**Kick-off: bench belt lacer**

Mills, farms and repair shops that run flat drive belts have to join the ends themselves. They do it with a row of wire hooks, squeezed into each belt end and then linked by a pin. Done with a hammer, the row comes out crooked and the joint fails early. We want a hand-powered bench machine that holds a card of hooks and presses the whole row into the belt at once.

**Belts and hooks (fixed by the trade)**
- Flat belts up to 152 mm wide and 3.2 to 10 mm thick. The pressed row must lie flat on every thickness.
- Hooks of 1.4 mm wire, 42 to a full row at 3.63 mm pitch, held on a 2.7 mm pin through their loops.

**Use**
- One person, no electricity or air. The machine stands loose on the bench; customers won't drill their benches.
- 12 kN on the row throughout the working stroke, from no more than 200 N on each hand.
- At least 25 mm of opening at the front. It must stay open by itself, as both hands are busy with belt and hooks.
- The user can let go at any point, and can open the machine by hand without tools.
- The belt end must arrive square to the hooks.
- Ten joints a day for ten years, in dust and with only occasional oil.
- Whatever spaces the hooks will wear. The customer must be able to change it with hex keys.

**Size and mass**
- Parked: within 750 mm wide and 550 mm high.
- In use: within 1,100 mm wide.
- No more than 18 kg, so that one person can move it.

**Business**
- 2,000 machines a year.
- A mid-priced tool that a workshop buys once. Cost matters, but not at the expense of a reliable joint.

Processes and suppliers are open.

**Design reasoning**

**What 12 kN means on a loose machine**

At the 18 kg limit, a base 170 mm wide resists tipping with 177 N × 85 mm = 15 Nm. A single lever pulled with 200 N at 0.4 m makes 80 Nm, so it would throw the machine over. A wider base costs bench room and iron. I use two levers that swing outward in opposite directions, so the side forces of the two hands cancel.

The hands act 444 mm from the lever pivots, which gives 89 Nm a side. Over a 35° swing both levers deliver 2 × 89 × 0.61 = 109 J. At 12 kN that is about 9 mm of travel even without friction, while the jaws must open by 25 mm. One stroke cannot do both jobs.

**Close fast, then squeeze in steps**

I split the motion. A head carries the levers and rocks on a 20 mm main pin in the base. Pulling it forward through up to 19° brings the upper jaw down onto the hooks. A ratchet on the head and a dog in the base then stop it from rocking back, and the levers do the squeezing.

A screw could also cover the whole range, but it needs many turns for each joint and a free hand to steady the machine.

The ratchet has six teeth, 2.8° apart. At the jaw's pressure line, 50 mm ahead of the main pin, one tooth is 2.4 mm. A full lever stroke moves the pressing arms 4.1 mm there, so each stroke gains at least one tooth. The head sinks by its own weight, the dog takes the next tooth, and the next stroke presses tighter.

**From lever to jaw**

Each lever's socket has a pin 14 mm from its pivot. Two links pull from there on a cam and turn it by 24°. At the start of the stroke they pull aslant and carry 89 Nm / 11.2 mm = 7.9 kN; at its end it is 89 Nm / 14 mm = 6.4 kN. The cam pushes a short ball-ended strut onto an arm, and the arm's nose presses the jaw. The linkage gains force towards the end of the stroke, where the hooks are hardest to close.

The strut has balls because the cam turns across the machine and the arm turns fore and aft. With friction of 0.15 I estimate 12.3 kN at the start of the stroke and 19.2 kN at its end. Rods 60 mm shorter would give only 10.6 kN at the start. The load path has to bear 19.2 kN:
- Strut, 6 mm waist, hardened 42CrMo4: 9.0 kN / 28.3 mm² = 318 MPa.
- Dog: 19.2 kN × 50 mm / 78 mm = 12.3 kN.
- Main pin: about 29 kN in double shear, 46 MPa.
- Rod, 16 mm, where it leaves the socket: 200 N × 390 mm / 402 mm³ = 194 MPa.

**A jaw that stays parallel**

A jaw on a fixed hinge can be parallel at one thickness only. If it were set for a 2.5 mm gap, a 9 mm belt would tilt it by atan(6.5 / 24) = 15°. So the hinge pins float by 8 mm in upright slots, and the jaw lies flat at any gap from 2.5 to 10.5 mm. The arms press on a rounded ridge 24 mm ahead of the hinge, over the hooks' legs.

**Holding 42 hooks**

The slots could be cut straight into the lower jaw, but then wear would scrap a hardened, ground part. A separate brass comb has 42 slots, 1.5 mm wide at 3.63 mm pitch, and a 3 mm passage for the hooks' pin. It sits in a rebate behind the pressing face and carries no clinching load. Two M5 screws hold it from below, and open pockets in the base let a key reach them. The comb's front face stops the belt.

At the front, a folding hoop with 155 mm between its legs guides a 152 mm belt.

**Staying open, letting go**

When open, the head leans back 16°, past its balance, and the ratchet's heel rests on a rib of the base. The jaw then stands 55° open, with 33 mm at its front edge. To release, the user lets the levers return, presses the dog's tail with a thumb and pushes the head back.

**Processes for 2,000 a year**

- Base and head: grey iron, sand-cast. They are bulky and need stiffness and weight. They get 1° of draft, and their pin bores are reamed after casting.
- Sockets, arms and hoop: ductile iron, sand-cast, because they take bending or knocks.
- Upper jaw, cams, ratchet and dog: 42CrMo4, investment-cast and hardened, the cams throughout and the others where they wear. Their outlines would waste much bar.
- Lower jaw: sawn C45 flat bar, with a hardened and ground face.
- Links and guide plates: laser-cut, then drilled or milled and hardened.
- Pins, struts and rods: turned. Grips: turned maple.
- Bought: screws, dowels, spring pins, snap rings, washers and rivets. The link pins are stock 8 × 30 dowels; the head's cheeks, 30.8 mm apart, keep them in.

**Order of assembly**

1. Build the lower jaw, comb, guide plates and upper jaw as one unit, and screw it to the base from below. Add the leaf clip, ring and hoop.
2. Pack the strut cups with grease and join each socket, cam, strut and arm on the bench. Slide each set between the head's cheeks and pin it.
3. Pin the ratchet in the head and rivet on the nameplate.
4. Lower the head into the base, push the main pin through and lock it with a set screw.
5. Fit the jaw spring with its hanger, then the dog's spring, the dog and its pin.
6. Fit spring eyes, rods, ferrules, grips and the return spring. Slide in the hooks' pin.

**Check against the brief**

- Belt width 152 mm: met; 155 mm between the hoop's legs and across the lower jaw.
- Belts of 3.2 to 10 mm, pressed flat: met on thin and middling belts, to be tested on the thickest. The jaws are parallel from 2.5 to 10.5 mm, so in a 10 mm belt the wires on both faces, 2.8 mm together, must sink in by at least 2.3 mm.
- Hooks and pin: met by the comb's 42 slots, 1.5 mm wide for 1.4 mm wire, and its 3 mm passage for the 2.7 mm pin.
- 12 kN throughout the stroke: not shown yet. With the hands 384 mm from the pivots, the start would give 10.6 kN, and 12 kN would come only after about 15° of lever travel. At 444 mm the start gives 10.6 × 444 / 384 = 12.3 kN. That leaves 0.3 kN to spare on a guessed friction, and a hand at the grip's middle gives only 10.6 × 420 / 384 = 11.6 kN. So the linkage needs more leverage at the start, and the force has to be measured on a prototype. Dry strut cups would cost more than that, so the cups are packed with grease. The end rises to 19.2 kN, or higher with less friction, and the load path must still be sized in full for that, tooth roots first.
- Opening 25 mm: met, 33 mm.
- Stays open: not shown; the lean holds it, but only just. An estimated 1.0 Nm holds the head back, so a knock on a lever can tip it forward, and beyond about 5° its own weight closes it. Friction may leave the head a few degrees short of its stop, and the hand then pushes it home. A sprung catch on the base must lock it there until a finger lifts it, and has to be sized for a knock on either lever.
- Opening without tools: met, by a thumb on the dog's tail.
- Letting go: open. The dog holds between strokes only if the ratchet's teeth bear the load, and a head let go on its way down falls shut, so it needs a damper or a finger guard.
- Square belt end: met if the belt is cut square, as its end stops against the comb's face. The hoop guides only belts of nearly full width.
- Loose on the bench: missed unless both hands push about equally. One lever pushed alone tips the machine at about 162 N × 85 / 540 = 26 N, so the base needs fold-out feet on both sides that keep it standing under 200 N on one lever; their reach has to be worked out within the 1,100 mm and 18 kg allowed, and they add cost. The model below still lacks these feet, the catch for the open head, the damper or finger guard, the cups' dust covers, the extra leverage at the start and a load path sized in full for 19.2 kN, and must not be released without them all.
- Ten years' use: to be tested, in dust and with little oil. The strut cups lie open and need a dust cover. The ratchet's tooth roots are the place to watch, at an estimated 590 MPa under 12 kN, and so about 940 MPa under the 19.2 kN at the end of the stroke. They must be made stronger and checked for fatigue before that test.
- Comb changed with hex keys: met; its two M5 screws take a 4 mm key.
- Parked size: met; 712 of 750 mm wide and under 530 of 550 mm high at any lean.
- Width in use: met, about 1,058 of 1,100 mm with both levers out.
- Mass: to be checked once the missing parts are drawn. The model's 16.5 kg leaves 1.5 kg for the feet, the catch and all other additions.
- Price level: not costed; this must be done for 2,000 a year, feet, catch and all other additions included, before release.

One doubt remains about the target itself. A full row of 42 hooks may need as much as 25 kN, which this linkage reaches only with more than 200 N a hand. Samples in the thickest belt must settle that first.

design.py (build123d, millimetres) builds the pieces and their assembly, and ends with product, the parts list, where each made piece names the folder of its shop programs. Its other words: bodies: what moves as one, the first standing still; joins: how the copies of a body hold; joints: a tree, each at 0 in the pose drawn; stops: copies that meet at the end of a range; loops: pins that close a linkage; followers: pushed along until they touch; springs: their two ends; order: each copy with the way it comes from, and how far; show: about six seconds of the product at work; yearly: how many are made in a year; spec: the ratings, loads, sizes and flows of such a product. Part 1 of 2:

FILE: design.py
"""Twin-lever bench belt lacer for belts to 152 mm wide and 3.2 to 10 mm thick."""
import math

from build123d import *


DRAFT = 1  # on all sand castings
PLAY = 0.05  # off the shaft, in running fits
TIGHT = 0.02  # dowel holes are reamed so much under size
PITCH = {3: 0.5, 4: 0.7, 5: 0.8, 6: 1, 8: 1.25, 12: 1.5}
HOOP_TAP, JAW_TAP, GUIDE_TAP, EYE_TAP, ROD_TAP = (11.5, 13.5), (8.5, 10.2), (10, 13), (7, 9), (14, 17)  # tapped and drilled depth

# Base: x across, y back from the front face, z up from the bench
BASE_W, BASE_L, NOSE_W, NOSE_L = 170, 240, 152, 19
PARTING, DECK, SEAT, WALL_TOP = 36, 44, 42, 64
WALL, BAY, INNER_WALL, REAR_WALL, RIB_Y = 10, 38, 17, 12, 158
MAIN, MAIN_D, MAIN_L = Vector(120, 38), 20, 168  # main pin (y, z)
DOG = Vector(214, 49)  # dog pin (y, z)
DOG_SPRING_Y, DOG_SPRING_FLOOR = 233, 28
LOCK_X, LOCK_L = (BASE_W - WALL) / 2, 16  # set screw of the main pin
PAD_W, PAD_R, PAD_Z = 18, 8, 8  # milled on the rib, for the head's toe
CLIP_Y, CLIP_W, CLIP_T, CLIP_HOLE_X = 38, 12, 0.3, 5  # leaf clip

# Hoop
HOOP_TOP, HOOP_T, HOOP_W, HOOP_R = 82, 7.5, 18, 15
HOOP_PIVOT, HOOP_TOE, HOOP_FOLD = Vector(10, 15), 11, 80
HOOP_HOLES, HOOP_PITCH, HOOP_PARTING = 5, 17, -7
HOOP_SEAT = 70.5  # x of the shoulder screws' seats
HOOP_RECESS = HOOP_SEAT + 9.3  # x of the wave washers' seats
RING, RING_TILT, RING_R, RING_WIRE, RING_ARC = Vector(-82, 6, 47.4), 30, 15, 3, 358  # round the left leg

# Magazine, for 1.4 mm belt hooks at 7 to the inch and a 2.7 mm lacer pin
JAW_FRONT, COMB_FRONT, JAW_BACK, JAW_W, JAW_T, REBATE = 47, 81, 100, 155, 14, 4
ANVIL, GAP, FLOAT = SEAT + JAW_T, 2.5, 8  # the hinge floats, so that the jaws are parallel from GAP to GAP + FLOAT
HINGE, HINGE_D, HINGE_L, HINGE_R = Vector(94, ANVIL + GAP), 6, 14, 6.5
GUIDE_T, GUIDE_PLAY, GUIDE_SCREWS = 5, 0.2, (Vector(55, 48.5), Vector(75, 48.5))  # the plates in whose slots it floats
COMB_W, COMB_H, COMB_ROUND, SLOTS, SLOT_PITCH, SLOT_W, SLOT_DEPTH = JAW_W - 1, 12, 4, 42, 3.63, 1.5, 8
LACER, LACER_RISE, LACER_D, PASSAGE_W = Vector(84.5, ANVIL + 1.6), 3.4, 2.7, 3  # the pin rises to the middle of the belt
LACER_L, LACER_R, LACER_ANGLE, LACER_LEGS, LACER_CHAMFER, LACER_POINT, LACER_TIP = 175, 5.5, 80, (24, 12), 1, 5, 1.4
JAW_SCREW, JAW_SCREW_Z, COMB_SCREW_X = Vector(54, 68), 36, 50
JAW_SIDE, JAW_INSIDE = 90, JAW_W / 2 + GUIDE_T + 0.3  # x of the upper jaw's cheeks
JAW_LIP, LIP_R, JAW_HEEL, JAW_PEAK = -42, 3, COMB_FRONT - HINGE.X - 1, Vector(-35, 14)  # from the hinge
RIDGE, RIDGE_R, JAW_EYE, JAW_EYE_D = Vector(-24, 7), 10, Vector(-44, 8), 3  # the arms press on the ridge, over the hooks' legs

# Head: upright, about the main pin
LEAN, ROCK = 16, 19  # back from upright when open
MID, SLOT, CHEEK, BACK = -55, 30.8, 10, -26.5  # y of the levers' plane, and the cheeks about it
FACE = MID - SLOT / 2 - CHEEK
LEVER_Z, LEVER_X, END_R = 85, 78, 14
ARCHES = ((FACE, 23, 36), (FACE + CHEEK, 30, 36), (BACK, 47, 22))  # y, rise above and drop below the lever pins
BRIDGE, BRIDGE_Z, WEB, WEB_R = 28, 26, 24, 11  # half widths of the bridge, and of the web under it
HUB_W, HUB_R, TAIL_W, SPINE_W, FORK_W, FORK_Y = BAY - 2, 19, 52, 32, 20.6, 25
TOE, TOE_W = Vector(RIB_Y - MAIN.X - 1.2, -19), 16  # its face meets the pad at the end of the travel
CAM, STOP, TAIL = Vector(35.5, 7), Vector(59, 7), Vector(44, 70)
PIN_D, DOWEL_D, PIN_SPAN, PIN_END = 12, 8, 55, 3.5  # span: from snap ring to snap ring
HANGER_Z, HANGER_EYE, HANGER_BORE_Z = LEVER_Z + 33, 20, LEVER_Z + 20
SPRING_ROOM, SPRING_ROOM_D = Vector(MID - 5, LEVER_Z + 12), 22  # top of the bore in which the jaw spring swings
HANGER_D, HANGER_H, HANGER_STEM, HANGER_L, HANGER_THREAD = 15, 4, 4.5, 22.5, (3.5, 15.5)  # the thread, from and to under the head
HANGER_M = 12  # M12 x 1.5: the jaw spring passes its core
PLATE_T, PLATE_RIM, PLATE_FIELD, PLATE_RIVET = 1.5, 1.5, 0.5, Vector(30, -18)

# Levers: about their pins, z along the rod
REST, STROKE = 35, 35
ROD_D, ROD_X, ROD_FOOT, ROD_L, SPIGOT, CROSS_Z, CROSS_D, CROSS_L = 16, -8, 21, 435, 36, 36, 5, 28
SOCKET_D, SOCKET_TOP, BEAD_D, TONGUE, TONGUE_TOP = 33, 54, 37, 18, 18
EYE_T, EYE_BEND_X, EYE_R, EYE_REACH, EYE_HOLE, EYE_SCREW = 1.5, 17, 3, 10, 4, 12.5
EYE_TAB, CURL_W, CURL_X, CURL_R, CURL_ANGLE, CURL_L = 18, 14, 21, 3.5, 150, 4
GRIP_Z, GRIP_L, GRIP_D, GRIP_BELLY, GRIP_TOP = 366, 108, 50, (74, 82), 28
FERRULE_D, FERRULE_H, FERRULE_T, FERRULE_R = 28, 12, 0.8, 3
TANG_D, TANG_Z = 14, GRIP_Z - FERRULE_T - ROD_FOOT  # the screw draws grip and ferrule onto the tang's shoulder
GRIP_BORE = ROD_FOOT + ROD_L - GRIP_Z + 0.5

# Linkage
CRANK_R, CRANK_ANGLE, CAM_ARM, CAM_ANGLE, LINK_T, LINK_R = 14, 108, 19, 85, 6, 7.5
LINK_PIN_L = 30  # stock dowels, which the cheeks keep in
ARM_X, ARM_W, ARM_PLATE, ARM_BACK, NOSE_Z = 55.5, 37, 35, 57, 43  # the nose is the flat under the arm's end
CUP, CUP_TILT, FOOT = Vector(13, -8), 12, Vector(46.5, -53, 56)  # the strut's balls: on the cam, and on the right arm
CUP_D, CUP_MOUTH, CUP_FLARE, CUP_WALL, BALL_D, STRUT_D, STRUT_FILLET = 10, 6.5, 1.5, 3, 9.8, 6, 2  # the flare lets the strut swing
KEEPER, KEEPER_D, KEEPER_L = Vector(5.3, 3), 2, 16  # a spring pin in each cup's mouth keeps the ball in
TEETH, TOOTH_STEP, TOOTH_R, TOOTH_H, TOOTH_LAND, TOOTH_ROOT = 6, 2.8, 80, 2.4, 0.5, 0.6  # step and land in degrees
RATCHET_W, TOOTH_W, DOG_ANGLE, DOG_SLACK, DOG_RELEASE, DOG_TAIL = 20, 34, 30, 0.7, 10, 4.5


def polar(radius, angle):
    return turned((radius, 0), angle)


def turned(point, angle):
    return Vector(point).rotate(Axis.Z, angle)


def bearing(v):
    return math.degrees(math.atan2(v.Y, v.X))


def acos(value):
    return math.degrees(math.acos(round(value, 12)))


def band(*circles):
    """The outline drawn anticlockwise round circles (x, y, radius); a negative radius is a hollow, 0 a corner."""
    runs = []
    for (*a, ra), (*b, rb) in zip(circles, circles[1:] + circles[:1]):
        step = Vector(b) - Vector(a)
        out = polar(1, bearing(step) - acos((ra - rb) / step.length))
        runs.append((Vector(a) + out * ra, Vector(b) + out * rb, turned(out, 90)))
    with BuildSketch() as outline:
        with BuildLine():
            for (a, b, way), (c, *_) in zip(runs, runs[1:] + runs[:1]):
                if a != b:
                    Line(a, b)
                if b != c:
                    TangentArc(b, c, tangent=way)
        make_face()
    return outline.sketch


def mirrored(*circles):
    """band() of a right half and its mirror image."""
    return band(*circles, *[(-x, y, r) for x, y, r in circles[::-1] if x])


def disc(radius):
    with BuildSketch() as outline:
        Circle(radius)
    return outline.sketch


def drafted(outline, up, down=0, angle=DRAFT):
    """An outline on the parting plane, drawn up and down with draft."""
    with BuildPart() as half:
        extrude(outline, max(up, down), dir=(0, 0, 1))
        draft([f for f in half.faces() if abs(f.normal_at().Z) < 0.01], Plane.XY, angle)
        mirror(about=Plane.XY)
        split(bisect_by=Plane.XY.offset(up), keep=Keep.BOTTOM)
        split(bisect_by=Plane.XY.offset(-down))
    return half.part


def bore(at, along, d, depth, point=True):
    """A drilled hole from its mouth."""
    with BuildPart() as hole:
        with BuildSketch(Plane.XZ):
            Polygon((0, 0), (d / 2, 0), (d / 2, depth), (0, depth + 0.3 * d * point), align=None)
        revolve()
    return Plane(at, z_dir=along).location * hole.part


def tapped(at, along, d, depth, drilled):
    """A blind thread, with the tap drill's end beyond it."""
    return [bore(at, along, d, depth, False), bore(at, along, round(d - PITCH[d] + 0.01, 1), drilled)]


def fold(width, t, radius, angle):
    """A bend that leaves the origin along x (up if the angle is positive), and the place where the sheet goes on."""
    pivot = Pos(0, 0, t + radius if angle > 0 else -radius)
    with BuildPart() as bend:
        with BuildSketch(Plane.YZ):
            Rectangle(width, t, align=(Align.CENTER, Align.MIN))
        revolve(axis=Axis(pivot.position, (0, -angle, 0)), revolution_arc=abs(angle))
    return bend.part, pivot * Rot(0, -angle, 0) * pivot.inverse()


def cam_swing(stroke):
    """How far the cam has turned, after this much of the lever's stroke."""
    reach = Vector(LEVER_X, 0) + polar(CRANK_R, CRANK_ANGLE - stroke) - CAM
    return CAM_ANGLE - bearing(reach) - acos((reach.length**2 + CAM_ARM**2 - LINK.length**2) / (2 * reach.length * CAM_ARM))


def arm_swing(swing):
    """How far the strut has pushed the arm, when the cam has turned so far."""
    x, z, _ = CAM + turned(CUP, -swing)
    top, foot = Vector(MID, LEVER_Z + z), Vector(FOOT.Y, FOOT.Z)
    return bearing(top) - bearing(foot) + acos((top.length**2 + foot.length**2 + (x - FOOT.X)**2 - STRUT_L**2) / (2 * top.length * foot.length))


def jaw_opening(lean):
    """The angle of the upper jaw, its ridge lying against arms that lean back so far."""
    height = NOSE_Z - RIDGE_R - turned(HINGE - MAIN, lean).Y
    return lean + bearing(RIDGE) - 90 - acos(height / RIDGE.length)


CRANK, KNEE = polar(CRANK_R, CRANK_ANGLE), polar(CAM_ARM, CAM_ANGLE)
LINK = CAM + KNEE - Vector(LEVER_X, 0) - CRANK
STRUT_L = (Vector(CAM.X + CUP.X, MID, LEVER_Z + CAM.Y + CUP.Y) - FOOT).length
SWING = cam_swing(STROKE)
OPENING = jaw_opening(LEAN)
OVERCLOSE = math.degrees(math.asin(GAP / -(JAW_LIP + LIP_R)))  # where the empty jaws meet
CUT = Mode.SUBTRACT
LOW = (Align.CENTER, Align.CENTER, Align.MIN)
HIGH = (Align.CENTER, Align.CENTER, Align.MAX)
SIDE, FRONT = Plane.YZ.location, Plane.XZ.location


def base_casting():
    outer, inner, rear, bay = BASE_W / 2 - WALL, BAY / 2 + INNER_WALL, BAY / 2 + REAR_WALL, BAY / 2
    plan = mirrored((NOSE_W / 2 - 2, 2, 2), (NOSE_W / 2 + 0.5, NOSE_L - 0.5, -0.5), (BASE_W / 2 - 2, NOSE_L + 2, 2), (BASE_W / 2 - 6, 168, 6),
                    (60, 187, 6), (rear + 4, 197, -4), (rear - 3, BASE_L - 3, 3))

    bays = (-outer, -inner), (-bay, bay), (inner, outer)  # between the four walls

    def room(x0, x1, y0, y1):
        return band((x0 + 4, y0 + 4, 4), (x1 - 4, y0 + 4, 4), (x1 - 4, y1 - 4, 4), (x0 + 4, y1 - 4, 4))

    with BuildPart() as base:
        add(Pos(0, 0, PARTING) * drafted(plan, 30, PARTING))
        skyline = band((-5, -5, 0), (BASE_L + 5, -5, 0), (BASE_L + 5, DECK, 0), (BASE_L - 2, DECK + 3, -3), (*DOG, 14), (188, 54, -6),
                       (MAIN.X + 14, WALL_TOP - 20, 20), (MAIN.X - 5, WALL_TOP - 12, 12), (JAW_BACK - 3, SEAT + 3.5, -5), (JAW_BACK - 10, DECK, 0), (-5, DECK, 0))
        extrude(SIDE * skyline, BASE_W, both=True, mode=Mode.INTERSECT)
        for pocket in [room(*sides, 58, JAW_BACK) for sides in bays] + [mirrored((46, 15, 6), (outer - 6, 33, 6), (outer - 6, 42, 6))]:
            under = drafted(pocket, 0, PARTING, -DRAFT)
            add(Pos(0, 0, PARTING) * under.fillet(3, under.edges().group_by(Axis.Z)[-1]), mode=CUT)
        for pocket in [room(*sides, COMB_FRONT + 1, RIB_Y - 2) for sides in bays] + [room(rear, 61, RIB_Y + 6, 183), room(-61, -rear, RIB_Y + 6, 183), room(-bay, bay, RIB_Y + 12, BASE_L - 14)]:
            add(Pos(0, 0, PARTING) * drafted(pocket, 30, PARTING, -DRAFT), mode=CUT)
        with Locations((0, JAW_SCREW.Y, JAW_SCREW_Z - 1.5)), GridLocations(2 * JAW_SCREW.X, 0, 2, 1):
            Cone(4.5, 5.9, 2, align=LOW)
        well = Pos(0, 0, PARTING) * drafted(mirrored((bay, MAIN.X, 0), (bay, BASE_L + 5, 0)), 30, 0, -DRAFT)
        add(well.split(Plane.XY.offset(DECK)), mode=CUT)  # the ratchet's heel and the dog's tail come down on these ribs
    return base.part


def make_base():
    with BuildPart() as base:
        add(base_casting())
        with Locations((0, (JAW_FRONT + JAW_BACK) / 2, SEAT)):
            Box(BASE_W + 2, JAW_BACK - JAW_FRONT + 0.4, 10, align=LOW, mode=CUT)
        with BuildSketch(Plane.XY.offset(PAD_Z)), Locations((0, RIB_Y)):
            RectangleRounded(PAD_W + 2 * PAD_R, 3 * PAD_R, PAD_R, align=(Align.CENTER, Align.MAX))
        extrude(amount=DECK, mode=CUT)
        for at, d in ((MAIN, MAIN_D), (DOG, PIN_D)):
            add(bore((-BASE_W, at.X, at.Y), (1, 0, 0), d, 2 * BASE_W), mode=CUT)
        for s in (1, -1):
            add(bore((s * JAW_SCREW.X, JAW_SCREW.Y, 30), (0, 0, 1), 6.6, 14), mode=CUT)
            add(bore((s * JAW_SCREW.X, JAW_SCREW.Y, 30), (0, 0, 1), 12, JAW_SCREW_Z - 30, False), mode=CUT)
            add(bore((s * HOOP_SEAT, HOOP_PIVOT.X, HOOP_PIVOT.Y), (s, 0, 0), 6.1, 10, False), mode=CUT)
            add(tapped((s * HOOP_SEAT, HOOP_PIVOT.X, HOOP_PIVOT.Y), (-s, 0, 0), 5, *HOOP_TAP), mode=CUT)
        add(bore((LOCK_X, MAIN.X, MAIN.Y), (0, 0, 1), 5, 30), mode=CUT)
        add(bore((0, CLIP_Y, 30), (0, 0, 1), 4, 20), mode=CUT)
        add(bore((0, DOG_SPRING_Y, DECK), (0, 0, -1), 7.5, DECK - DOG_SPRING_FLOOR), mode=CUT)
    return base.part


def hoop_casting():
    """About its pivots."""
    top, x = HOOP_TOP - HOOP_PIVOT.Y, BASE_W / 2 - HOOP_R
    arch = band((BASE_W / 2, -20, 0), (x, top - HOOP_R, HOOP_R), (-x, top - HOOP_R, HOOP_R), (-BASE_W / 2, -20, 0),
                (HOOP_T - BASE_W / 2, -20, 0), (-x, top - HOOP_R, HOOP_T - HOOP_R), (x, top - HOOP_R, HOOP_T - HOOP_R), (BASE_W / 2 - HOOP_T, -20, 0))
    half = HOOP_W / 2
    with BuildPart() as hoop:
        add(Pos(0, HOOP_PARTING) * FRONT * drafted(arch, half + HOOP_PARTING, half - HOOP_PARTING))
        fillet([e for f in hoop.faces().filter_by(Axis.Y) for e in f.edges() if e.center().Z > -19], 1.5)
        leg = band((half + 1, top + 1, 0), (-half - 1, top + 1, 0), (-half - 1, 0.4 - HOOP_TOE, 0), (HOOP_PARTING, -HOOP_TOE, 0), (0, 0, half - 0.7), (half + 1, 12, 0))
        extrude(SIDE * leg, BASE_W, both=True, mode=Mode.INTERSECT)  # the toe stops the folded hoop
    return hoop.part


def make_hoop():
    with BuildPart() as hoop:
        add(hoop_casting())
        for s in (1, -1):
            add(bore((0, 0, 0), (s, 0, 0), 6.2, BASE_W), mode=CUT)
            add(bore((s * HOOP_RECESS, 0, 0), (s, 0, 0), 12.5, 10, False), mode=CUT)
        with Locations((0, 0, HOOP_TOP - HOOP_PIVOT.Y)), GridLocations(HOOP_PITCH, 0, HOOP_HOLES, 1):
            CounterSinkHole(2.5, 3.5, 12, counter_sink_angle=90)
    return hoop.part


def make_ring():
    with BuildPart() as ring:
        Torus(RING_R, RING_WIRE / 2, major_angle=RING_ARC)
    return ring.part


CLIP_RUNS = ((12, 25), (6, -45), (8.5, 50), (4, 0))  # straight, then bend
CLIP_R = 2


def make_leaf_clip():
    """From the screwed end, along x."""
    with BuildPart() as clip:
        place = Location()
        for run, angle in CLIP_RUNS:
            with Locations(place):
                Box(run, CLIP_W, CLIP_T, align=(Align.MIN, Align.CENTER, Align.MIN))
            if angle:
                bend, onward = fold(CLIP_W, CLIP_T, CLIP_R, angle)
                add(place * Pos(run, 0) * bend)
                place = place * Pos(run, 0) * onward
        with Locations((CLIP_HOLE_X, 0)):
            Hole(2.25)
    return clip.part


def make_lower_jaw():
    """Placed by its underside."""
    with BuildPart() as jaw:
        with Locations((0, JAW_FRONT, 0)):
            Box(JAW_W, JAW_BACK - JAW_FRONT, JAW_T, align=(Align.CENTER, Align.MIN, Align.MIN))
        with Locations((0, COMB_FRONT, JAW_T - REBATE)):
            Box(JAW_W, JAW_BACK - COMB_FRONT, REBATE, align=(Align.CENTER, Align.MIN, Align.MIN), mode=CUT)  # seats the comb, and lets the hooks' loops sink
        for s in (1, -1):
            add(tapped((s * JAW_SCREW.X, JAW_SCREW.Y, 0), (0, 0, 1), 6, *JAW_TAP), mode=CUT)
            add(bore((s * COMB_SCREW_X, HINGE.X, 0), (0, 0, 1), 5.5, JAW_T), mode=CUT)
            for at in GUIDE_SCREWS:
                add(tapped((s * JAW_W / 2, at.X, at.Y - SEAT), (-s, 0, 0), 6, *GUIDE_TAP), mode=CUT)
    return jaw.part


PASSAGE_Z = LACER.Y - LACER_D / 2 - ANVIL + REBATE  # over the comb's underside


def make_comb():
    """Placed by its underside."""
    with BuildPart() as comb:
        with Locations((0, COMB_FRONT, 0)):
            Box(COMB_W, JAW_BACK - COMB_FRONT, COMB_H, align=(Align.CENTER, Align.MIN, Align.MIN))
        fillet(comb.edges().filter_by(Axis.X).group_by(Axis.Z)[-1].sort_by(Axis.Y)[0], COMB_ROUND)
        with Locations((0, LACER.X, PASSAGE_Z)):
            Box(COMB_W, PASSAGE_W, COMB_H, align=LOW, mode=CUT)  # its floor carries the lacer pin's point over the hooks' lower legs
        with Locations((0, COMB_FRONT, 0)), GridLocations(SLOT_PITCH, 0, SLOTS, 1):
            Box(SLOT_W, 2 * SLOT_DEPTH, COMB_H, align=LOW, mode=CUT)
        for s in (1, -1):
            add(bore((s * COMB_SCREW_X, HINGE.X, 0), (0, 0, 1), 5, COMB_H), mode=CUT)
    return comb.part


GUIDE_SLOTS = (HINGE, FLOAT, HINGE_D + GUIDE_PLAY), (LACER, LACER_RISE, PASSAGE_W)  # lowest centre, rise and width


def guide_blank():
    front, foot, top = JAW_FRONT + 2, SEAT + 2.3, ANVIL - 3
    with BuildSketch() as blank:
        add(band((front, foot, 2), (JAW_BACK - 2.5, foot, 2), (HINGE.X, HINGE.Y + FLOAT, HINGE_R), (LACER.X, LACER.Y + LACER_RISE, LACER.X - COMB_FRONT),
                 (COMB_FRONT - 2, top + 4, -2), (front, top, 2)))
        with Locations(*GUIDE_SCREWS):
            Circle(3.3, mode=CUT)
    return blank.sketch


def make_guide_plate():
    """Its x and y are the machine's y and z."""
    with BuildPart() as plate:
        with BuildSketch():
            add(guide_blank())
            for at, rise, width in GUIDE_SLOTS:
                with Locations((at.X, at.Y + rise / 2)):
                    SlotCenterToCenter(rise, width, rotation=90, mode=CUT)
        extrude(amount=GUIDE_T)
    return plate.part


def jaw_eye():
    """The cored hole for the jaw spring's hook, in line past the cheek."""
    return bore((-5, JAW_EYE.X, JAW_EYE.Y), (1, 0, 0), JAW_EYE_D, BASE_W, False)


def upper_jaw_casting():
    """About its hinge, face down; the cheeks arch over the lacer pin."""
    bar = band((JAW_LIP + LIP_R, LIP_R, LIP_R), (JAW_HEEL, 0, 0), (*RIDGE, RIDGE_R))
    cheek = band((JAW_LIP, LIP_R, 0), (-HINGE_R - 1.5, LIP_R - 1.5, -1.5), (0, 0, HINGE_R), (*JAW_PEAK, JAW_PEAK.X - JAW_LIP))
    with BuildPart() as jaw:
        extrude(SIDE * bar, JAW_SIDE, both=True)
        for x in (JAW_INSIDE, -JAW_SIDE):
            extrude(Plane.YZ.offset(x) * cheek, JAW_SIDE - JAW_INSIDE, dir=(1, 0, 0))
        extrude(SIDE * band((JAW_EYE.X - 3.2, LIP_R, 0), (RIDGE.X, LIP_R, 0), (*JAW_EYE, 3.2)), 1.5, both=True)
        add(jaw_eye(), mode=CUT)
    return jaw.part


def make_upper_jaw():
    with BuildPart() as jaw:
        add(upper_jaw_casting())
        add(bore((-BASE_W, 0, 0), (1, 0, 0), HINGE_D - TIGHT, 2 * BASE_W), mode=CUT)
    return jaw.part

def make_lacer_pin():
    """From its point, along x; the handle is a narrow loop."""
    with BuildPart() as pin:
        with BuildLine():
            shank = Line((LACER_POINT, 0, 0), (LACER_L, 0, 0))
            knee = JernArc(shank @ 1, shank % 1, LACER_R, LACER_ANGLE)
            leg = Line(knee @ 1, knee @ 1 + (knee % 1) * LACER_LEGS[0])
            loop = TangentArc(leg @ 1, leg @ 1 - Vector(0, 0, 2 * LACER_R), tangent=leg % 1)
            Line(loop @ 1, loop @ 1 - (leg % 1) * LACER_LEGS[1])
        with BuildSketch(Plane.YZ.offset(LACER_POINT)):
            Circle(LACER_D / 2)
        sweep()
        chamfer(pin.faces().filter_by(GeomType.PLANE).sort_by(Axis.X)[-1].edge(), LACER_CHAMFER)
        with Locations(Plane.YZ):
            Cone(LACER_TIP / 2, LACER_D / 2, LACER_POINT, align=LOW)
        chamfer(pin.edges().sort_by(Axis.X)[0], LACER_CHAMFER - (LACER_D - LACER_TIP) / 2)
    return pin.part

def lens(rise, drop):
    """The outline of a cheek: two arcs between the round ends."""
    ends = []
    for high in (rise, -drop):
        radius = (LEVER_X**2 + high**2 - END_R**2) / (2 * (abs(high) - END_R))
        ends.append(Vector(LEVER_X, 0) + Vector(LEVER_X, math.copysign(radius, high) - high).normalized() * END_R)
    (a, b), (c, d) = ends, [Vector(-p.X, p.Y) for p in ends]
    with BuildSketch() as outline:
        with BuildLine():
            ThreePointArc(a, (0, rise), c)
            ThreePointArc(c, (-LEVER_X - END_R, 0), d)
            ThreePointArc(d, (0, -drop), b)
            ThreePointArc(b, (LEVER_X + END_R, 0), a)
        make_face()
    return outline.sketch


def head_casting():
    """Parted at x = 0, with stock on the face, between the cheeks, on the hub and on the toe."""
    flange = band((*TAIL, END_R), (-16, 85, 48), (-47, 122, 0), (-47, 110, 0), (-16, 85, -36), (9, 103, -6), (21, 60, 6))
    toe = band((0, 0, HUB_R - 5), (TOE.X - 4, TOE.Y, 6))
    spine = band((0, 0, HUB_R - 2), (FORK_Y - 4, 30, 6), (FORK_Y - 4, 62, 6), (14, 110, 5), (-14, 122, 4), (-32, 116, 4), (-33, 70, 4), (-34.5, 40, -19))
    with BuildPart() as head:
        loft([Pos(0, y, LEVER_Z) * FRONT * lens(rise, drop) for y, rise, drop in ((FACE - 3.5, *ARCHES[0][1:]), *ARCHES)], ruled=True)
        add(SIDE * drafted(band((FACE - 3, 0, 0), (BACK - 0.05, 0, 0), (BACK - 0.05, 150, 0), (FACE - 3, 150, 0)), 100, 100), mode=Mode.INTERSECT)
        gap = drafted(mirrored((SLOT / 2 - 2.75, -50, 0), (SLOT / 2 - 2.75, 50, 0)), 60, 0, -DRAFT)
        gap = gap.fillet(3, gap.edges().filter_by(Axis.Y).group_by(Axis.Z)[0])
        for s in (1, -1):
            add(Plane((s * 40, MID, LEVER_Z), (0, 1, 0), (s, 0, 0)) * gap, mode=CUT)
        add(SIDE * drafted(flange, TAIL_W / 2, TAIL_W / 2))
        add(SIDE * drafted(spine, SPINE_W / 2, SPINE_W / 2))
        add(SIDE * drafted(toe, TOE_W / 2, TOE_W / 2))
        add(SIDE * drafted(disc(HUB_R), HUB_W / 2 + 2, HUB_W / 2 + 2))
        roots = [(e, e.center()) for f in head.faces().filter_by(Axis.X) if abs(abs(f.center().X) - SPINE_W / 2) < 0.01 for e in f.edges()]
        fillet([e for e, c in roots if (c.Z > 62.9 and c.Y < 20) or (54 < c.Z < 62 and c.Y > 14) or Vector(c.Y, c.Z).length < HUB_R + 0.01], 2.5)
        for corner, radius in ((Vector(-30.5, 61.5), 4), (Vector(FORK_Y + 2, 54.5), 2)):  # the throat, and under the tail
            fillet([e for e in head.edges() if abs(e.center().X) < SPINE_W / 3 and (Vector(e.center().Y, e.center().Z) - corner).length < 2], radius)
    return head.part


def make_head():
    with BuildPart() as head:
        add(head_casting())
        split(bisect_by=Plane.XZ.offset(-FACE), keep=Keep.BOTTOM)
        for s in (1, -1):
            with BuildSketch(Plane((s * BRIDGE, MID, LEVER_Z), (0, s, 0), (s, 0, 0))):
                Rectangle(SLOT, 100)
            extrude(amount=80, mode=CUT)
            with BuildSketch(Plane((s * WEB, MID, LEVER_Z + BRIDGE_Z), (0, s, 0), (s, 0, 0))):
                RectangleRounded(SLOT, 100, WEB_R, align=(Align.CENTER, Align.MAX))
            extrude(amount=80, mode=CUT)
            add(bore((s * HUB_W / 2, 0, 0), (s, 0, 0), 2 * HUB_R + 4, 5, False), mode=CUT)
            for at, d in ((Vector(LEVER_X, 0), PIN_D), (CAM, PIN_D), (STOP, DOWEL_D - TIGHT)):
                add(bore((s * at.X, FACE, LEVER_Z + at.Y), (0, 1, 0), d, BACK - FACE, False), mode=CUT)
            add(bore((s * PLATE_RIVET.X, FACE, LEVER_Z + PLATE_RIVET.Y), (0, 1, 0), 2.5, 6.5), mode=CUT)
        with Locations((0, FORK_Y, TAIL.Y)):
            Box(FORK_W, 40, 120, align=(Align.CENTER, Align.MIN, Align.CENTER), mode=CUT)
        with Locations((0, TOE.X, TOE.Y)):
            Box(2 * TOE_W, 10, 30, align=(Align.CENTER, Align.MIN, Align.CENTER), mode=CUT)
        for at, d in ((Vector(0, 0), MAIN_D), (TAIL, PIN_D)):
            add(bore((-TAIL_W, at.X, at.Y), (1, 0, 0), d, 2 * TAIL_W), mode=CUT)
        add(bore((0, MID, HANGER_Z), (0, 0, 1), 16, 10, False), mode=CUT)
        add(bore((0, MID, HANGER_Z), (0, 0, -1), HANGER_M, 20), mode=CUT)
        add(bore((0, SPRING_ROOM.X, 40), (0, 0, 1), SPRING_ROOM_D, SPRING_ROOM.Y - 40), mode=CUT)
    return head.part


def plate_outline():
    return mirrored((0, 9, 44.5), (32.5, -18, 4), (35, 2, -11.5), (14, 0, 9.5), (0, -33, 45))


def make_nameplate():
    with BuildPart() as plate:
        extrude(plate_outline(), PLATE_T)
        with BuildSketch(Plane.XY.offset(PLATE_T)):
            offset(plate_outline(), -PLATE_RIM)
        extrude(amount=-PLATE_FIELD, mode=CUT)
        with Locations((0, PLATE_RIVET.Y)), GridLocations(2 * PLATE_RIVET.X, 0, 2, 1):
            Hole(1.4)
    return plate.part


def make_hanger():
    """A slotted screw with an eye for the jaw spring; the head bears on z = 0."""
    with BuildPart() as hanger:
        Cylinder(HANGER_D / 2, HANGER_H, align=LOW)
        chamfer(hanger.edges().sort_by(Axis.Z)[-1], 1)
        Cylinder(HANGER_M / 2 - 1, HANGER_THREAD[0], align=HIGH)
        with Locations((0, 0, -HANGER_THREAD[0])):
            Cylinder(HANGER_M / 2, HANGER_THREAD[1] - HANGER_THREAD[0], align=HIGH)
        chamfer(hanger.edges().sort_by(Axis.Z)[0], 1)
        Cylinder(HANGER_STEM / 2, HANGER_L, align=HIGH)
        add(bore((-5, 0, -HANGER_EYE), (1, 0, 0), 2.5, 10), mode=CUT)
        with Locations((0, 0, HANGER_H)):
            Box(20, 2, 2, align=HIGH, mode=CUT)
    return hanger.part


def make_grooved_pin(span=PIN_SPAN):
    """With domed ends, and grooves for DIN 7993 A12 rings this far apart."""
    r, end = (PIN_D - PLAY) / 2, span / 2 + PIN_END
    with BuildPart() as pin:
        Cylinder(r, 2 * end)
        fillet(pin.edges().filter_by(GeomType.CIRCLE), 2)
        with Locations((0, 0, span / 2), (0, 0, -span / 2)):
            Torus(6.1, 0.6, mode=CUT)
    return pin.part


DOG_SPAN = BAY + 2 * REAR_WALL + 3


def make_dog_pin():
    return make_grooved_pin(DOG_SPAN)


def make_main_pin():
    with BuildPart() as pin:
        Cylinder((MAIN_D - PLAY) / 2, MAIN_L)
        chamfer(pin.edges().filter_by(GeomType.CIRCLE), 1)
    return pin.part


ARM_TOP = FOOT.Z + CUP_MOUTH
ARM_CUP = Pos(FOOT.X - ARM_X, FOOT.Y, FOOT.Z)  # z points out of the cup
CAM_CUP = Pos(CUP.X, 0, CUP.Y) * Rot(0, 180 - CUP_TILT, 0)
KEEPER_AT = Pos(KEEPER.X, 0, KEEPER.Y) * FRONT


def cup():
    """The room of a strut's ball, which holds grease, and of the pin that keeps it."""
    with BuildPart() as room:
        Sphere(CUP_D / 2)
        Cylinder(CUP_D / 2, CUP_MOUTH, align=LOW)
        with Locations((0, 0, CUP_MOUTH)):
            Cone(CUP_D / 2, CUP_D / 2 + CUP_FLARE, CUP_FLARE, align=HIGH)
        with Locations(KEEPER_AT):
            Cylinder(KEEPER_D / 2, TONGUE + 2)
    return room.part


def arm_casting():
    """About the main pin, parted at x = 0, with stock over the cup and under the nose."""
    front, rear = FOOT.Y - TONGUE / 2, FOOT.Y + TONGUE / 2
    plate = band((0, 0, HUB_R - 4), (-3, ARM_BACK - 11, 11), (rear + 1.5, ARM_BACK + 1.5, -1.5), (rear - 1.5, ARM_TOP + 0.5, 1.5), (front + 1.5, ARM_TOP + 0.5, 1.5),
                 (front + 4, NOSE_Z + 2, 4), (rear + 2, NOSE_Z + 2, 4), (-20.5, NOSE_Z - 6.5, -8))
    with BuildPart() as arm:
        add(SIDE * drafted(plate, ARM_PLATE / 2, ARM_PLATE / 2))
        add(SIDE * drafted(disc(HUB_R - 2), ARM_W / 2, ARM_W / 2))
    return arm.part


def make_right_arm():
    with BuildPart() as arm:
        add(arm_casting())
        split(bisect_by=Plane.XY.offset(ARM_TOP), keep=Keep.BOTTOM)
        with Locations((0, FOOT.Y, NOSE_Z)):
            Box(2 * ARM_W, 56, 5, align=HIGH, mode=CUT)
        add(bore((-ARM_W, 0, 0), (1, 0, 0), MAIN_D, 2 * ARM_W), mode=CUT)
        add(ARM_CUP * cup(), mode=CUT)
    return arm.part


def make_left_arm():
    return mirror(make_right_arm(), Plane.YZ)


def make_strut():
    """From the centre of one ball."""
    with BuildPart() as strut:
        with Locations((0, 0, 0), (0, 0, STRUT_L)):
            Sphere(BALL_D / 2)
        Cylinder(STRUT_D / 2, STRUT_L, align=LOW)
        fillet(strut.faces().filter_by(GeomType.CYLINDER)[0].edges().filter_by(GeomType.CIRCLE), STRUT_FILLET)
    return strut.part


def cam_casting():
    """About its pin. The heel lies flat on the web at the end of the stroke."""
    heel = [turned((WEB + 3 - CAM.X, z), SWING) for z in (-12, -20)]
    r = CUP_D / 2 + CUP_WALL
    throat, mouth = CUP + turned((-r - 1, -CUP_MOUTH - 2), CUP_TILT), CUP + turned((r - 1, 1 - CUP_MOUTH), CUP_TILT)
    outline = band((*KNEE, LINK_R), (0, 0, 10.5), *[(*at, 3) for at in heel], (*throat, -2), (*mouth, 1), (*CUP, r))
    with BuildPart() as cam:
        extrude(FRONT * outline, TONGUE / 2, both=True)
    return cam.part


def make_cam():
    with BuildPart() as cam:
        add(cam_casting())
        with BuildSketch(Plane.XZ):
            Circle(PIN_D / 2)
            with Locations(KNEE):
                Circle((DOWEL_D - TIGHT) / 2)
        extrude(amount=TONGUE, both=True, mode=CUT)
        add(CAM_CUP * cup(), mode=CUT)
    return cam.part


def link_outline():
    return band((0, 0, LINK_R), (LINK.length / 2, -35.5, -30), (LINK.length, 0, LINK_R), (LINK.length / 2, 35.5, -30))


def make_link():
    with BuildPart() as link:
        extrude(link_outline(), LINK_T)
        with Locations((0, 0), (LINK.length, 0)):
            Hole((DOWEL_D + PLAY) / 2)
    return link.part


SOCKET_PIN = turned(CRANK, REST)
SOCKET_LUG = turned(STOP + Vector(-LEVER_X, DOWEL_D / 2 + 8), REST)  # lies on the stop pin at rest


def socket_casting():
    """Parted at y = 0, with stock on the mouth and on both sides of the tongue."""
    plate = band((0, 0, END_R - 1), (-4, 30, 8), (-20, 34, 6), (*SOCKET_LUG, 8), (*(SOCKET_LUG + polar(14, REST - 90)), -6))
    r, top = SOCKET_D / 2, SOCKET_TOP + 1.5
    barrel = band((0, TONGUE_TOP - 2, 0), (r - 3, TONGUE_TOP + 2, 3), (r + 3, SOCKET_TOP - 9, -3), (BEAD_D / 2 - 2.5, SOCKET_TOP - 2.5, 2.5), (r - 2, top - 0.3, 0), (0, top, 0))
    with BuildPart() as socket:
        add(FRONT * drafted(plate, TONGUE / 2 + 1.5, TONGUE / 2 + 1.5))
        revolve(Pos(ROD_X, 0) * FRONT * barrel, Axis((ROD_X, 0, 0), (0, 0, 1)))
    return socket.part


def make_socket():
    with BuildPart() as socket:
        add(socket_casting())
        split(bisect_by=Plane.XY.offset(SOCKET_TOP), keep=Keep.BOTTOM)
        with Locations((0, 0, TONGUE_TOP)), GridLocations(0, TONGUE + 10, 1, 2):
            Box(100, 10, 50, align=HIGH, mode=CUT)
        with BuildSketch(Plane.XZ):
            Circle(PIN_D / 2)
            with Locations(SOCKET_PIN):
                Circle((DOWEL_D - TIGHT) / 2)
            with Locations((ROD_X, CROSS_Z)):
                Circle(CROSS_D / 2)
        extrude(amount=SOCKET_D, both=True, mode=CUT)
        for d, floor in ((ROD_D - 0.5, ROD_FOOT), (ROD_D, ROD_FOOT + 0.6)):  # the rod stands on the drill's flat floor
            add(bore((ROD_X, 0, SOCKET_TOP), (0, 0, -1), d, SOCKET_TOP - floor, False), mode=CUT)
        add(tapped((ROD_X - EYE_SCREW, 0, SOCKET_TOP), (0, 0, -1), 3, *EYE_TAP), mode=CUT)
    return socket.part


def make_rod():
    with BuildPart() as rod:
        Cylinder((ROD_D - PLAY) / 2, SPIGOT, align=LOW)
        Cylinder((TANG_D - PLAY) / 2, ROD_L, align=LOW)
        with Locations((0, 0, SPIGOT)):
            Cylinder(ROD_D / 2, TANG_Z - SPIGOT, align=LOW)
        chamfer([rod.edges().sort_by(Axis.Z)[k] for k in (0, -1)], 1)
        add(bore((0, -ROD_D, CROSS_Z - ROD_FOOT), (0, 1, 0), CROSS_D, 2 * ROD_D), mode=CUT)
        add(tapped((0, 0, ROD_L), (0, 0, -1), 8, *ROD_TAP), mode=CUT)
    return rod.part


def grip_profile():
    r, neck, (low, high) = GRIP_D / 2, FERRULE_D / 2 - FERRULE_T - 0.25, GRIP_BELLY
    with BuildLine() as profile:
        Line((neck - FERRULE_R, 0), (neck, FERRULE_R))
        Polyline((neck, FERRULE_R), (neck, FERRULE_H), (neck + 2, FERRULE_H))
        TangentArc((r, low), (neck + 2, FERRULE_H), tangent=(0, -1))
        Line((r, low), (r, high))
        shoulder = JernArc((r, high), (0, 1), 40, 28)
        TangentArc(shoulder @ 1, (GRIP_TOP / 2 - 1, GRIP_L), tangent=shoulder % 1)
    return profile.wire().order_edges()


def make_grip():
    with BuildPart() as grip:
        with BuildSketch(Plane.XZ):
            with BuildLine():
                add(outside := grip_profile())
                Polyline(outside[0] @ 0, (0, 0), (0, GRIP_L), outside[-1] @ 1)
            make_face()
        revolve()
        Cylinder(TANG_D / 2, GRIP_BORE, align=LOW, mode=CUT)
        Hole(4.25)
    return grip.part


def make_ferrule():
    """Its floor lies under z = 0."""
    with BuildPart() as ferrule:
        with Locations((0, 0, -FERRULE_T)):
            Cylinder(FERRULE_D / 2, FERRULE_H + FERRULE_T - 0.3, align=LOW)
        fillet(ferrule.edges().sort_by(Axis.Z)[0], FERRULE_R + FERRULE_T)
        offset(amount=-FERRULE_T, openings=ferrule.faces().sort_by(Axis.Z)[-1])
        Hole(TANG_D / 2 + 0.1)
    return ferrule.part


TAB_BEND, TAB = fold(EYE_TAB, EYE_T, EYE_R, -REST)
INWARD = Rot(0, 0, 180) * Pos(EYE_BEND_X, 0)


def eye_plate():
    return band((CURL_X, -CURL_W / 2, 0), (CURL_X, CURL_W / 2, 0), (0, 0, EYE_BEND_X - 0.5), (-EYE_BEND_X, EYE_TAB / 2, 0), (-EYE_BEND_X, -EYE_TAB / 2, 0), (0, 0, EYE_BEND_X - 0.5))


def eye_tab():
    return band((0, -EYE_TAB / 2, 0), (EYE_REACH, 0, 5.5), (0, EYE_TAB / 2, 0))


def make_spring_eye():
    """About the rod: a level tab for the spring, and an open curl round the socket's bead."""
    curl, lip = fold(CURL_W, EYE_T, CURL_R, -CURL_ANGLE)
    with BuildPart() as eye:
        extrude(eye_plate(), EYE_T)
        add([INWARD * TAB_BEND, Pos(CURL_X, 0) * curl])
        extrude(INWARD * TAB * eye_tab(), EYE_T)
        with Locations(Pos(CURL_X, 0) * lip):
            Box(CURL_L, CURL_W, EYE_T, align=(Align.MIN, Align.CENTER, Align.MIN))
        for at, d in ((Location(), ROD_D + 0.4), (Pos(-EYE_SCREW, 0), 3.4), (INWARD * TAB * Pos(EYE_REACH, 0), EYE_HOLE)):
            with Locations(at):
                Cylinder(d / 2, EYE_T, align=LOW, mode=CUT)
    return eye.part


# Ratchet and dog
NOTCH = bearing(Vector(TOOTH_H, TOOTH_R * math.radians(TOOTH_STEP - TOOTH_LAND)))  # between a ledge and the slope under it
SEATS = [ROCK - DOG_SLACK - k * TOOTH_STEP for k in range(TEETH)]  # how far the head has rocked when each ledge lies on the dog


def notch(angle, radius):
    """The centre of a circle that lies in the notch under a ledge."""
    return turned((TOOTH_R - TOOTH_H + radius / math.tan(math.radians(NOTCH / 2)), -radius), angle)


def ratchet_casting():
    """About the main pin. The dog's thrust passes ahead of its own pin and seats its back in the fork; when open, its heel lies on the base's rib."""
    heel, back = turned((45, DECK - MAIN.Y + 8), LEAN), FORK_Y + 0.1
    ledges = [DOG_ANGLE + LEAN - seat for seat in (*SEATS, 0)]  # the last notch has no ledge: its slope helps to keep the head open
    teeth = [corner for angle in ledges for corner in ((*polar(TOOTH_R, angle - TOOTH_STEP + TOOTH_LAND), 0), (*notch(angle, TOOTH_ROOT), -TOOTH_ROOT), (*polar(TOOTH_R, angle), 0))]
    outline = band((*TAIL, 13), (back + 4, 48, 4), (back + 4, 30, 4), (*heel, 8), (*polar(TOOTH_R, ledges[0] - TOOTH_STEP - 1), 0), *teeth[:-1])
    rim = band(*[(*polar(radius, angle), 3) for radius, angle in ((TOOTH_R - 9, ledges[-1] - 3), (TOOTH_R - 9, 15), (TOOTH_R + 9, 15), (TOOTH_R + 9, ledges[-1] - 3))])
    with BuildPart() as ratchet:
        Box(RATCHET_W, 3 * TOOTH_R, 3 * TOOTH_R)
        extrude(SIDE * rim, TOOTH_W / 2, both=True)  # the teeth are wider than the fork
        fillet([e for e in ratchet.edges() if e.is_interior], 1)
        extrude(SIDE * outline, TOOTH_W, both=True, mode=Mode.INTERSECT)
    return ratchet.part


def make_ratchet():
    with BuildPart() as ratchet:
        add(ratchet_casting())
        add(bore((-RATCHET_W, TAIL.X, TAIL.Y), (1, 0, 0), PIN_D, 2 * RATCHET_W), mode=CUT)
    return ratchet.part


DOG_SEAT = DECK + DOG_TAIL - DOG.Y  # underside of the dog's tail


def dog_casting():
    """About its pin; when it is home, its face lies flat on a ledge."""
    r = TOOTH_ROOT + 0.05
    tip = MAIN - DOG + notch(DOG_ANGLE, r)
    outline = band((*tip, r), (*(tip + polar(4.8, DOG_ANGLE - NOTCH - 6)), 0), (0, 0, 10.5), (14, DOG_SEAT - 3, -3), (38, DOG_SEAT + 3.5, 3.5), (10, 19, -10),
                   (*(tip + turned((7.5, r - 3), DOG_ANGLE)), 3))
    with BuildPart() as dog:
        extrude(SIDE * outline, TOOTH_W / 2, both=True)
        Cylinder(9.5, HUB_W, rotation=(0, 90, 0))
        with Locations((0, DOG_SPRING_Y - DOG.X, DOG_SEAT)):
            Cylinder(2, 3, align=HIGH)  # keeps the spring
    return dog.part


def make_dog():
    with BuildPart() as dog:
        add(dog_casting())
        add(bore((-HUB_W, 0, 0), (1, 0, 0), PIN_D, 2 * HUB_W), mode=CUT)
    return dog.part


def coil(outer, wire, length):
    """A washer, or the room that a spring takes."""
    with BuildPart() as spring:
        Cylinder(outer / 2, length, align=LOW)
        Hole(outer / 2 - wire)
    return spring.part


# Where the moving pieces stand
HEAD = Pos(0, MAIN.X, MAIN.Y) * Rot(-LEAN, 0, 0)
JAW = Pos(0, HINGE.X, HINGE.Y) * Rot(-OPENING, 0, 0)
SIDES = [HEAD * Pos(0, MID, LEVER_Z) * Rot(0, 0, a) for a in (0, 180)]
LEVERS = [side * Pos(LEVER_X, 0) * Rot(0, REST, 0) for side in SIDES]
RODS = [lever * Pos(ROD_X, 0) for lever in LEVERS]
CAMS = [side * Pos(CAM.X, 0, CAM.Y) for side in SIDES]
CRANKS = [lever * Pos(SOCKET_PIN.X, 0, SOCKET_PIN.Y) for lever in LEVERS]
KNEES = [cam * Pos(KNEE.X, 0, KNEE.Y) for cam in CAMS]
CUPS = [cam * CAM_CUP for cam in CAMS]
FEET = [HEAD * Pos(s * FOOT.X, FOOT.Y, FOOT.Z) * Rot(0, 0, a) for s, a in ((1, 0), (-1, 180))]
STRUTS = [Plane(foot.position, z_dir=top.position - foot.position).location for foot, top in zip(FEET, CUPS)]
EYES = [(rod * Pos(0, 0, SOCKET_TOP) * INWARD * TAB * Pos(EYE_REACH + 1, 0, EYE_T / 2)).position for rod in RODS]
JAW_SPRING = [(JAW * Pos(0, JAW_EYE.X - 0.6, JAW_EYE.Y + 0.7)).position, (HEAD * Pos(0, MID, HANGER_Z - HANGER_EYE)).position]
DOG_SPRING = [Vector(0, DOG_SPRING_Y, DOG_SPRING_FLOOR), Vector(0, DOG_SPRING_Y, DECK + DOG_TAIL)]
RETURN_COIL = 16, 2, round((EYES[0] - EYES[1]).length, 1)  # outside, wire, fitted length
JAW_COIL = 10, 1.2, round((JAW_SPRING[1] - JAW_SPRING[0]).length, 1)
DOG_COIL = 7, 0.7, DOG_SPRING[1].Z - DOG_SPRING[0].Z

def make_return_spring():
    return coil(*RETURN_COIL)


def make_jaw_spring():
    return coil(*JAW_COIL)


def make_dog_spring():
    return coil(*DOG_COIL)


def screw(d, length, head, high, key, dome=False):
    """ISO 4762, or with a dome ISO 7380; the head bears on z = 0."""
    with BuildPart() as part:
        Cylinder(head / 2, high, align=LOW)
        fillet(part.edges().sort_by(Axis.Z)[-1], 0.8 * high if dome else 0.1 * d)
        Cylinder(d / 2, length, align=HIGH)
        with BuildSketch(Plane.XY.offset(high)):
            RegularPolygon(key / 2, 6, major_radius=False)
        extrude(amount=-0.55 * high, mode=CUT)
    return part.part


def make_set_screw():
    with BuildPart() as part:
        Cylinder(2.5, LOCK_L, align=HIGH)
        chamfer(part.edges().sort_by(Axis.Z)[0], 0.5)
        with BuildSketch():
            RegularPolygon(1.25, 6, major_radius=False)
        extrude(amount=-3, mode=CUT)
    return part.part


def make_shoulder_screw():
    """ISO 7379, 6 x 10; the shoulder seats on z = 0."""
    with BuildPart() as part:
        add(Pos(0, 0, 10) * screw(6, 10, 10, 4.5, 3))
        Cylinder(1.93, 2.4, align=HIGH)
        with Locations((0, 0, -2.4)):
            Cylinder(2.5, 7.1, align=HIGH)
    return part.part

def dowel(d, length):
    with BuildPart() as part:
        Cylinder(d / 2, length, align=LOW)
        chamfer(part.edges().filter_by(GeomType.CIRCLE), 0.1 * d)
    return part.part


def spring_pin(d, length, lead):
    """ISO 8752, from z = 0 down; the slot faces -y."""
    with BuildPart() as part, Locations((0, 0, -length / 2)):
        Cylinder(d / 2, length)
        chamfer(part.edges().filter_by(GeomType.CIRCLE), lead, 0.1 * d)
        Cylinder(0.3 * d, length, mode=CUT)
        Box(0.12 * d, d, length, align=(Align.CENTER, Align.MAX, Align.CENTER), mode=CUT)
    return part.part


def make_snap_ring():
    with BuildPart() as part:
        Torus(PIN_D / 2, 0.5, major_angle=331)
    return part.part


def make_rivet():
    with BuildPart() as part:
        Cylinder(2.2, 1.5, align=LOW)
        fillet(part.edges().sort_by(Axis.Z)[-1], 1.4)
        Cylinder(1.25, 6, align=HIGH)
    return part.part


ACROSS = Rot(0, 90, 0)  # z along x
PINS = [*[HEAD * Pos(s * at.X, FACE - 1.1 + PIN_SPAN / 2, LEVER_Z + at.Y) * FRONT for s in (1, -1) for at in (Vector(LEVER_X, 0), CAM)], HEAD * Pos(0, TAIL.X, TAIL.Y) * ACROSS]
DOG_PIN = Pos(0, DOG.X, DOG.Y) * ACROSS
PLATE = HEAD * Pos(0, FACE, LEVER_Z) * FRONT
HOOP = Pos(0, HOOP_PIVOT.X, HOOP_PIVOT.Y)
HOOP_ENDS = [HOOP * Rot(0, a, 0) for a in (90, -90)]

if __name__ == "__main__":
    socket, rod, grip, ferrule, eye = make_socket(), make_rod(), make_grip(), make_ferrule(), make_spring_eye()
    cam, link, strut, pin, clip = make_cam(), make_link(), make_strut(), make_grooved_pin(), make_snap_ring()
    assembly = Compound(children=[
        make_base(),  # Base
        HOOP * make_hoop(),  # Hoop
        Pos(RING) * Rot(0, -RING_TILT, 0) * make_ring(),  # Ring
        *[end * Pos(0, 0, HOOP_SEAT) * make_shoulder_screw() for end in HOOP_ENDS],  # Hoop screw
        *[end * Pos(0, 0, HOOP_RECESS + 0.1) * coil(12, 2.8, 0.5) for end in HOOP_ENDS],  # Wave washer
        Pos(0, CLIP_Y + CLIP_HOLE_X, DECK) * Rot(0, 0, -90) * make_leaf_clip(),  # Leaf clip
        Pos(0, CLIP_Y, DECK + CLIP_T) * screw(4, 6, 7.6, 2.2, 2.5, True),  # Clip screw
        Pos(0, 0, SEAT) * make_lower_jaw(),  # Lower jaw
        *[Pos(s * JAW_SCREW.X, JAW_SCREW.Y, JAW_SCREW_Z) * Rot(180, 0, 0) * screw(6, 12, 10, 6, 5) for s in (1, -1)],  # Jaw screw
        Pos(0, 0, ANVIL - REBATE) * make_comb(),  # Comb
        *[Pos(s * COMB_SCREW_X, HINGE.X, SEAT) * Rot(180, 0, 0) * screw(5, 20, 8.5, 5, 4) for s in (1, -1)],  # Comb screw
        *[Plane.YZ.offset(x).location * make_guide_plate() for x in (JAW_W / 2, -JAW_W / 2 - GUIDE_T)],  # Guide plate
        *[Pos(0, at.X, at.Y) * Rot(0, a, 0) * Pos(0, 0, JAW_W / 2 + GUIDE_T) * screw(6, 12, 10.5, 3.3, 4, True) for a in (90, -90) for at in GUIDE_SCREWS],  # Guide screw
        JAW * make_upper_jaw(),  # Upper jaw
        *[Pos(0, HINGE.X, HINGE.Y) * Rot(0, a, 0) * Pos(0, 0, JAW_W / 2 + 0.2) * dowel(HINGE_D, HINGE_L) for a in (90, -90)],  # Hinge pin
        Pos(-JAW_W / 2 - GUIDE_T - LACER_POINT, LACER.X, LACER.Y) * FRONT * make_lacer_pin(),  # Lacer pin
        Pos(0, MAIN.X, MAIN.Y) * ACROSS * make_main_pin(),  # Main pin
        Pos(LOCK_X, MAIN.X, MAIN.Y + (MAIN_D - PLAY) / 2 + LOCK_L) * make_set_screw(),  # Set screw
        HEAD * make_head(),  # Head
        PLATE * make_nameplate(),  # Nameplate
        *[PLATE * Pos(s * PLATE_RIVET.X, PLATE_RIVET.Y, PLATE_T - PLATE_FIELD) * make_rivet() for s in (1, -1)],  # Rivet
        HEAD * Pos(0, MID, HANGER_Z) * make_hanger(),  # Hanger
        HEAD * make_ratchet(),  # Ratchet
        *[place * pin for place in PINS],  # Grooved pin
        *[HEAD * Pos(s * STOP.X, FACE + 50, LEVER_Z + STOP.Y) * FRONT * dowel(DOWEL_D, 50) for s in (1, -1)],  # Stop pin
        Pos(0, DOG.X, DOG.Y) * make_dog(),  # Dog
        DOG_PIN * make_dog_pin(),  # Dog pin
        *[place * Pos(0, 0, s * span / 2) * clip for place, span in (*[(p, PIN_SPAN) for p in PINS], (DOG_PIN, DOG_SPAN)) for s in (1, -1)],  # Snap ring
        HEAD * Pos(ARM_X, 0) * make_right_arm(),  # Right arm
        HEAD * Pos(-ARM_X, 0) * make_left_arm(),  # Left arm
        *[place * strut for place in STRUTS],  # Strut
        *[place * KEEPER_AT * Pos(0, 0, KEEPER_L / 2) * Rot(0, 0, 90) * spring_pin(KEEPER_D, KEEPER_L, 0.45) for place in FEET + CUPS],  # Keeper pin
        *[place * cam for place in CAMS],  # Cam
        *[place * FRONT * Rot(0, 0, REST + bearing(LINK)) * Pos(0, 0, z) * link for place in CRANKS for z in (TONGUE / 2 + 0.1, -TONGUE / 2 - 0.1 - LINK_T)],  # Link
        *[place * FRONT * Pos(0, 0, -LINK_PIN_L / 2) * dowel(DOWEL_D, LINK_PIN_L) for place in CRANKS + KNEES],  # Link pin
        *[place * socket for place in LEVERS],  # Socket
        *[place * Pos(0, 0, ROD_FOOT) * rod for place in RODS],  # Rod
        *[place * Pos(0, -CROSS_L / 2, CROSS_Z) * FRONT * spring_pin(CROSS_D, CROSS_L, 1) for place in RODS],  # Cross pin
        *[place * Pos(0, 0, SOCKET_TOP) * eye for place in RODS],  # Spring eye
        *[place * Pos(-EYE_SCREW, 0, SOCKET_TOP + EYE_T) * screw(3, 6, 5.7, 1.65, 2, True) for place in RODS],  # Eye screw
        *[place * Pos(0, 0, GRIP_Z) * ferrule for place in RODS],  # Ferrule
        *[place * Pos(0, 0, GRIP_Z) * grip for place in RODS],  # Grip
        *[place * Pos(0, 0, GRIP_Z + GRIP_L) * coil(24, 7.8, 2) for place in RODS],  # Cap washer
        *[place * Pos(0, 0, GRIP_Z + GRIP_L + 2) * screw(8, 30, 14, 4.4, 5, True) for place in RODS],  # Grip screw
        Plane(EYES[1], (0, 0, 1), (1, 0, 0)).location * make_return_spring(),  # Return spring
        Plane(JAW_SPRING[0], (1, 0, 0), JAW_SPRING[1] - JAW_SPRING[0]).location * make_jaw_spring(),  # Jaw spring
        Pos(DOG_SPRING[0]) * make_dog_spring(),  # Dog spring
    ])

BLACK, DARK, CASE = "#1b1b1c paint", "blackened steel", "case-hardening steel 16MnCr5"
IRON, DUCTILE, ALLOY, FREE, SPRING = "cast iron", "ductile iron", "alloy steel 42CrMo4", "free-cutting steel 11SMnPb30", "spring steel"
MADE = {
    "Base": (IRON, BLACK), "Head": (IRON, BLACK), "Hoop": (DUCTILE, BLACK), "Socket": (DUCTILE, BLACK), "Right arm": (DUCTILE, BLACK), "Left arm": (DUCTILE, BLACK),
    "Upper jaw": (ALLOY, DARK), "Cam": (ALLOY, DARK), "Ratchet": (ALLOY, DARK), "Dog": (ALLOY, DARK), "Lower jaw": ("steel C45", DARK), "Comb": ("brass C360", "blackened brass"),
    "Main pin": (ALLOY, DARK), "Grooved pin": (CASE, DARK), "Dog pin": (CASE, DARK), "Strut": (ALLOY, DARK), "Hanger": (FREE, DARK),
    "Rod": (ALLOY, BLACK), "Grip": ("maple", "#262525 paint"), "Ferrule": ("steel DC01", BLACK), "Link": (ALLOY, DARK), "Guide plate": (ALLOY, DARK), "Spring eye": ("structural steel S355", DARK),
    "Nameplate": ("brass C260", "#454034 paint"), "Leaf clip": (SPRING, DARK), "Ring": ("mild steel S235", DARK), "Lacer pin": (SPRING, DARK),
    "Return spring": (SPRING, DARK), "Jaw spring": (SPRING, DARK), "Dog spring": (SPRING, DARK),
}
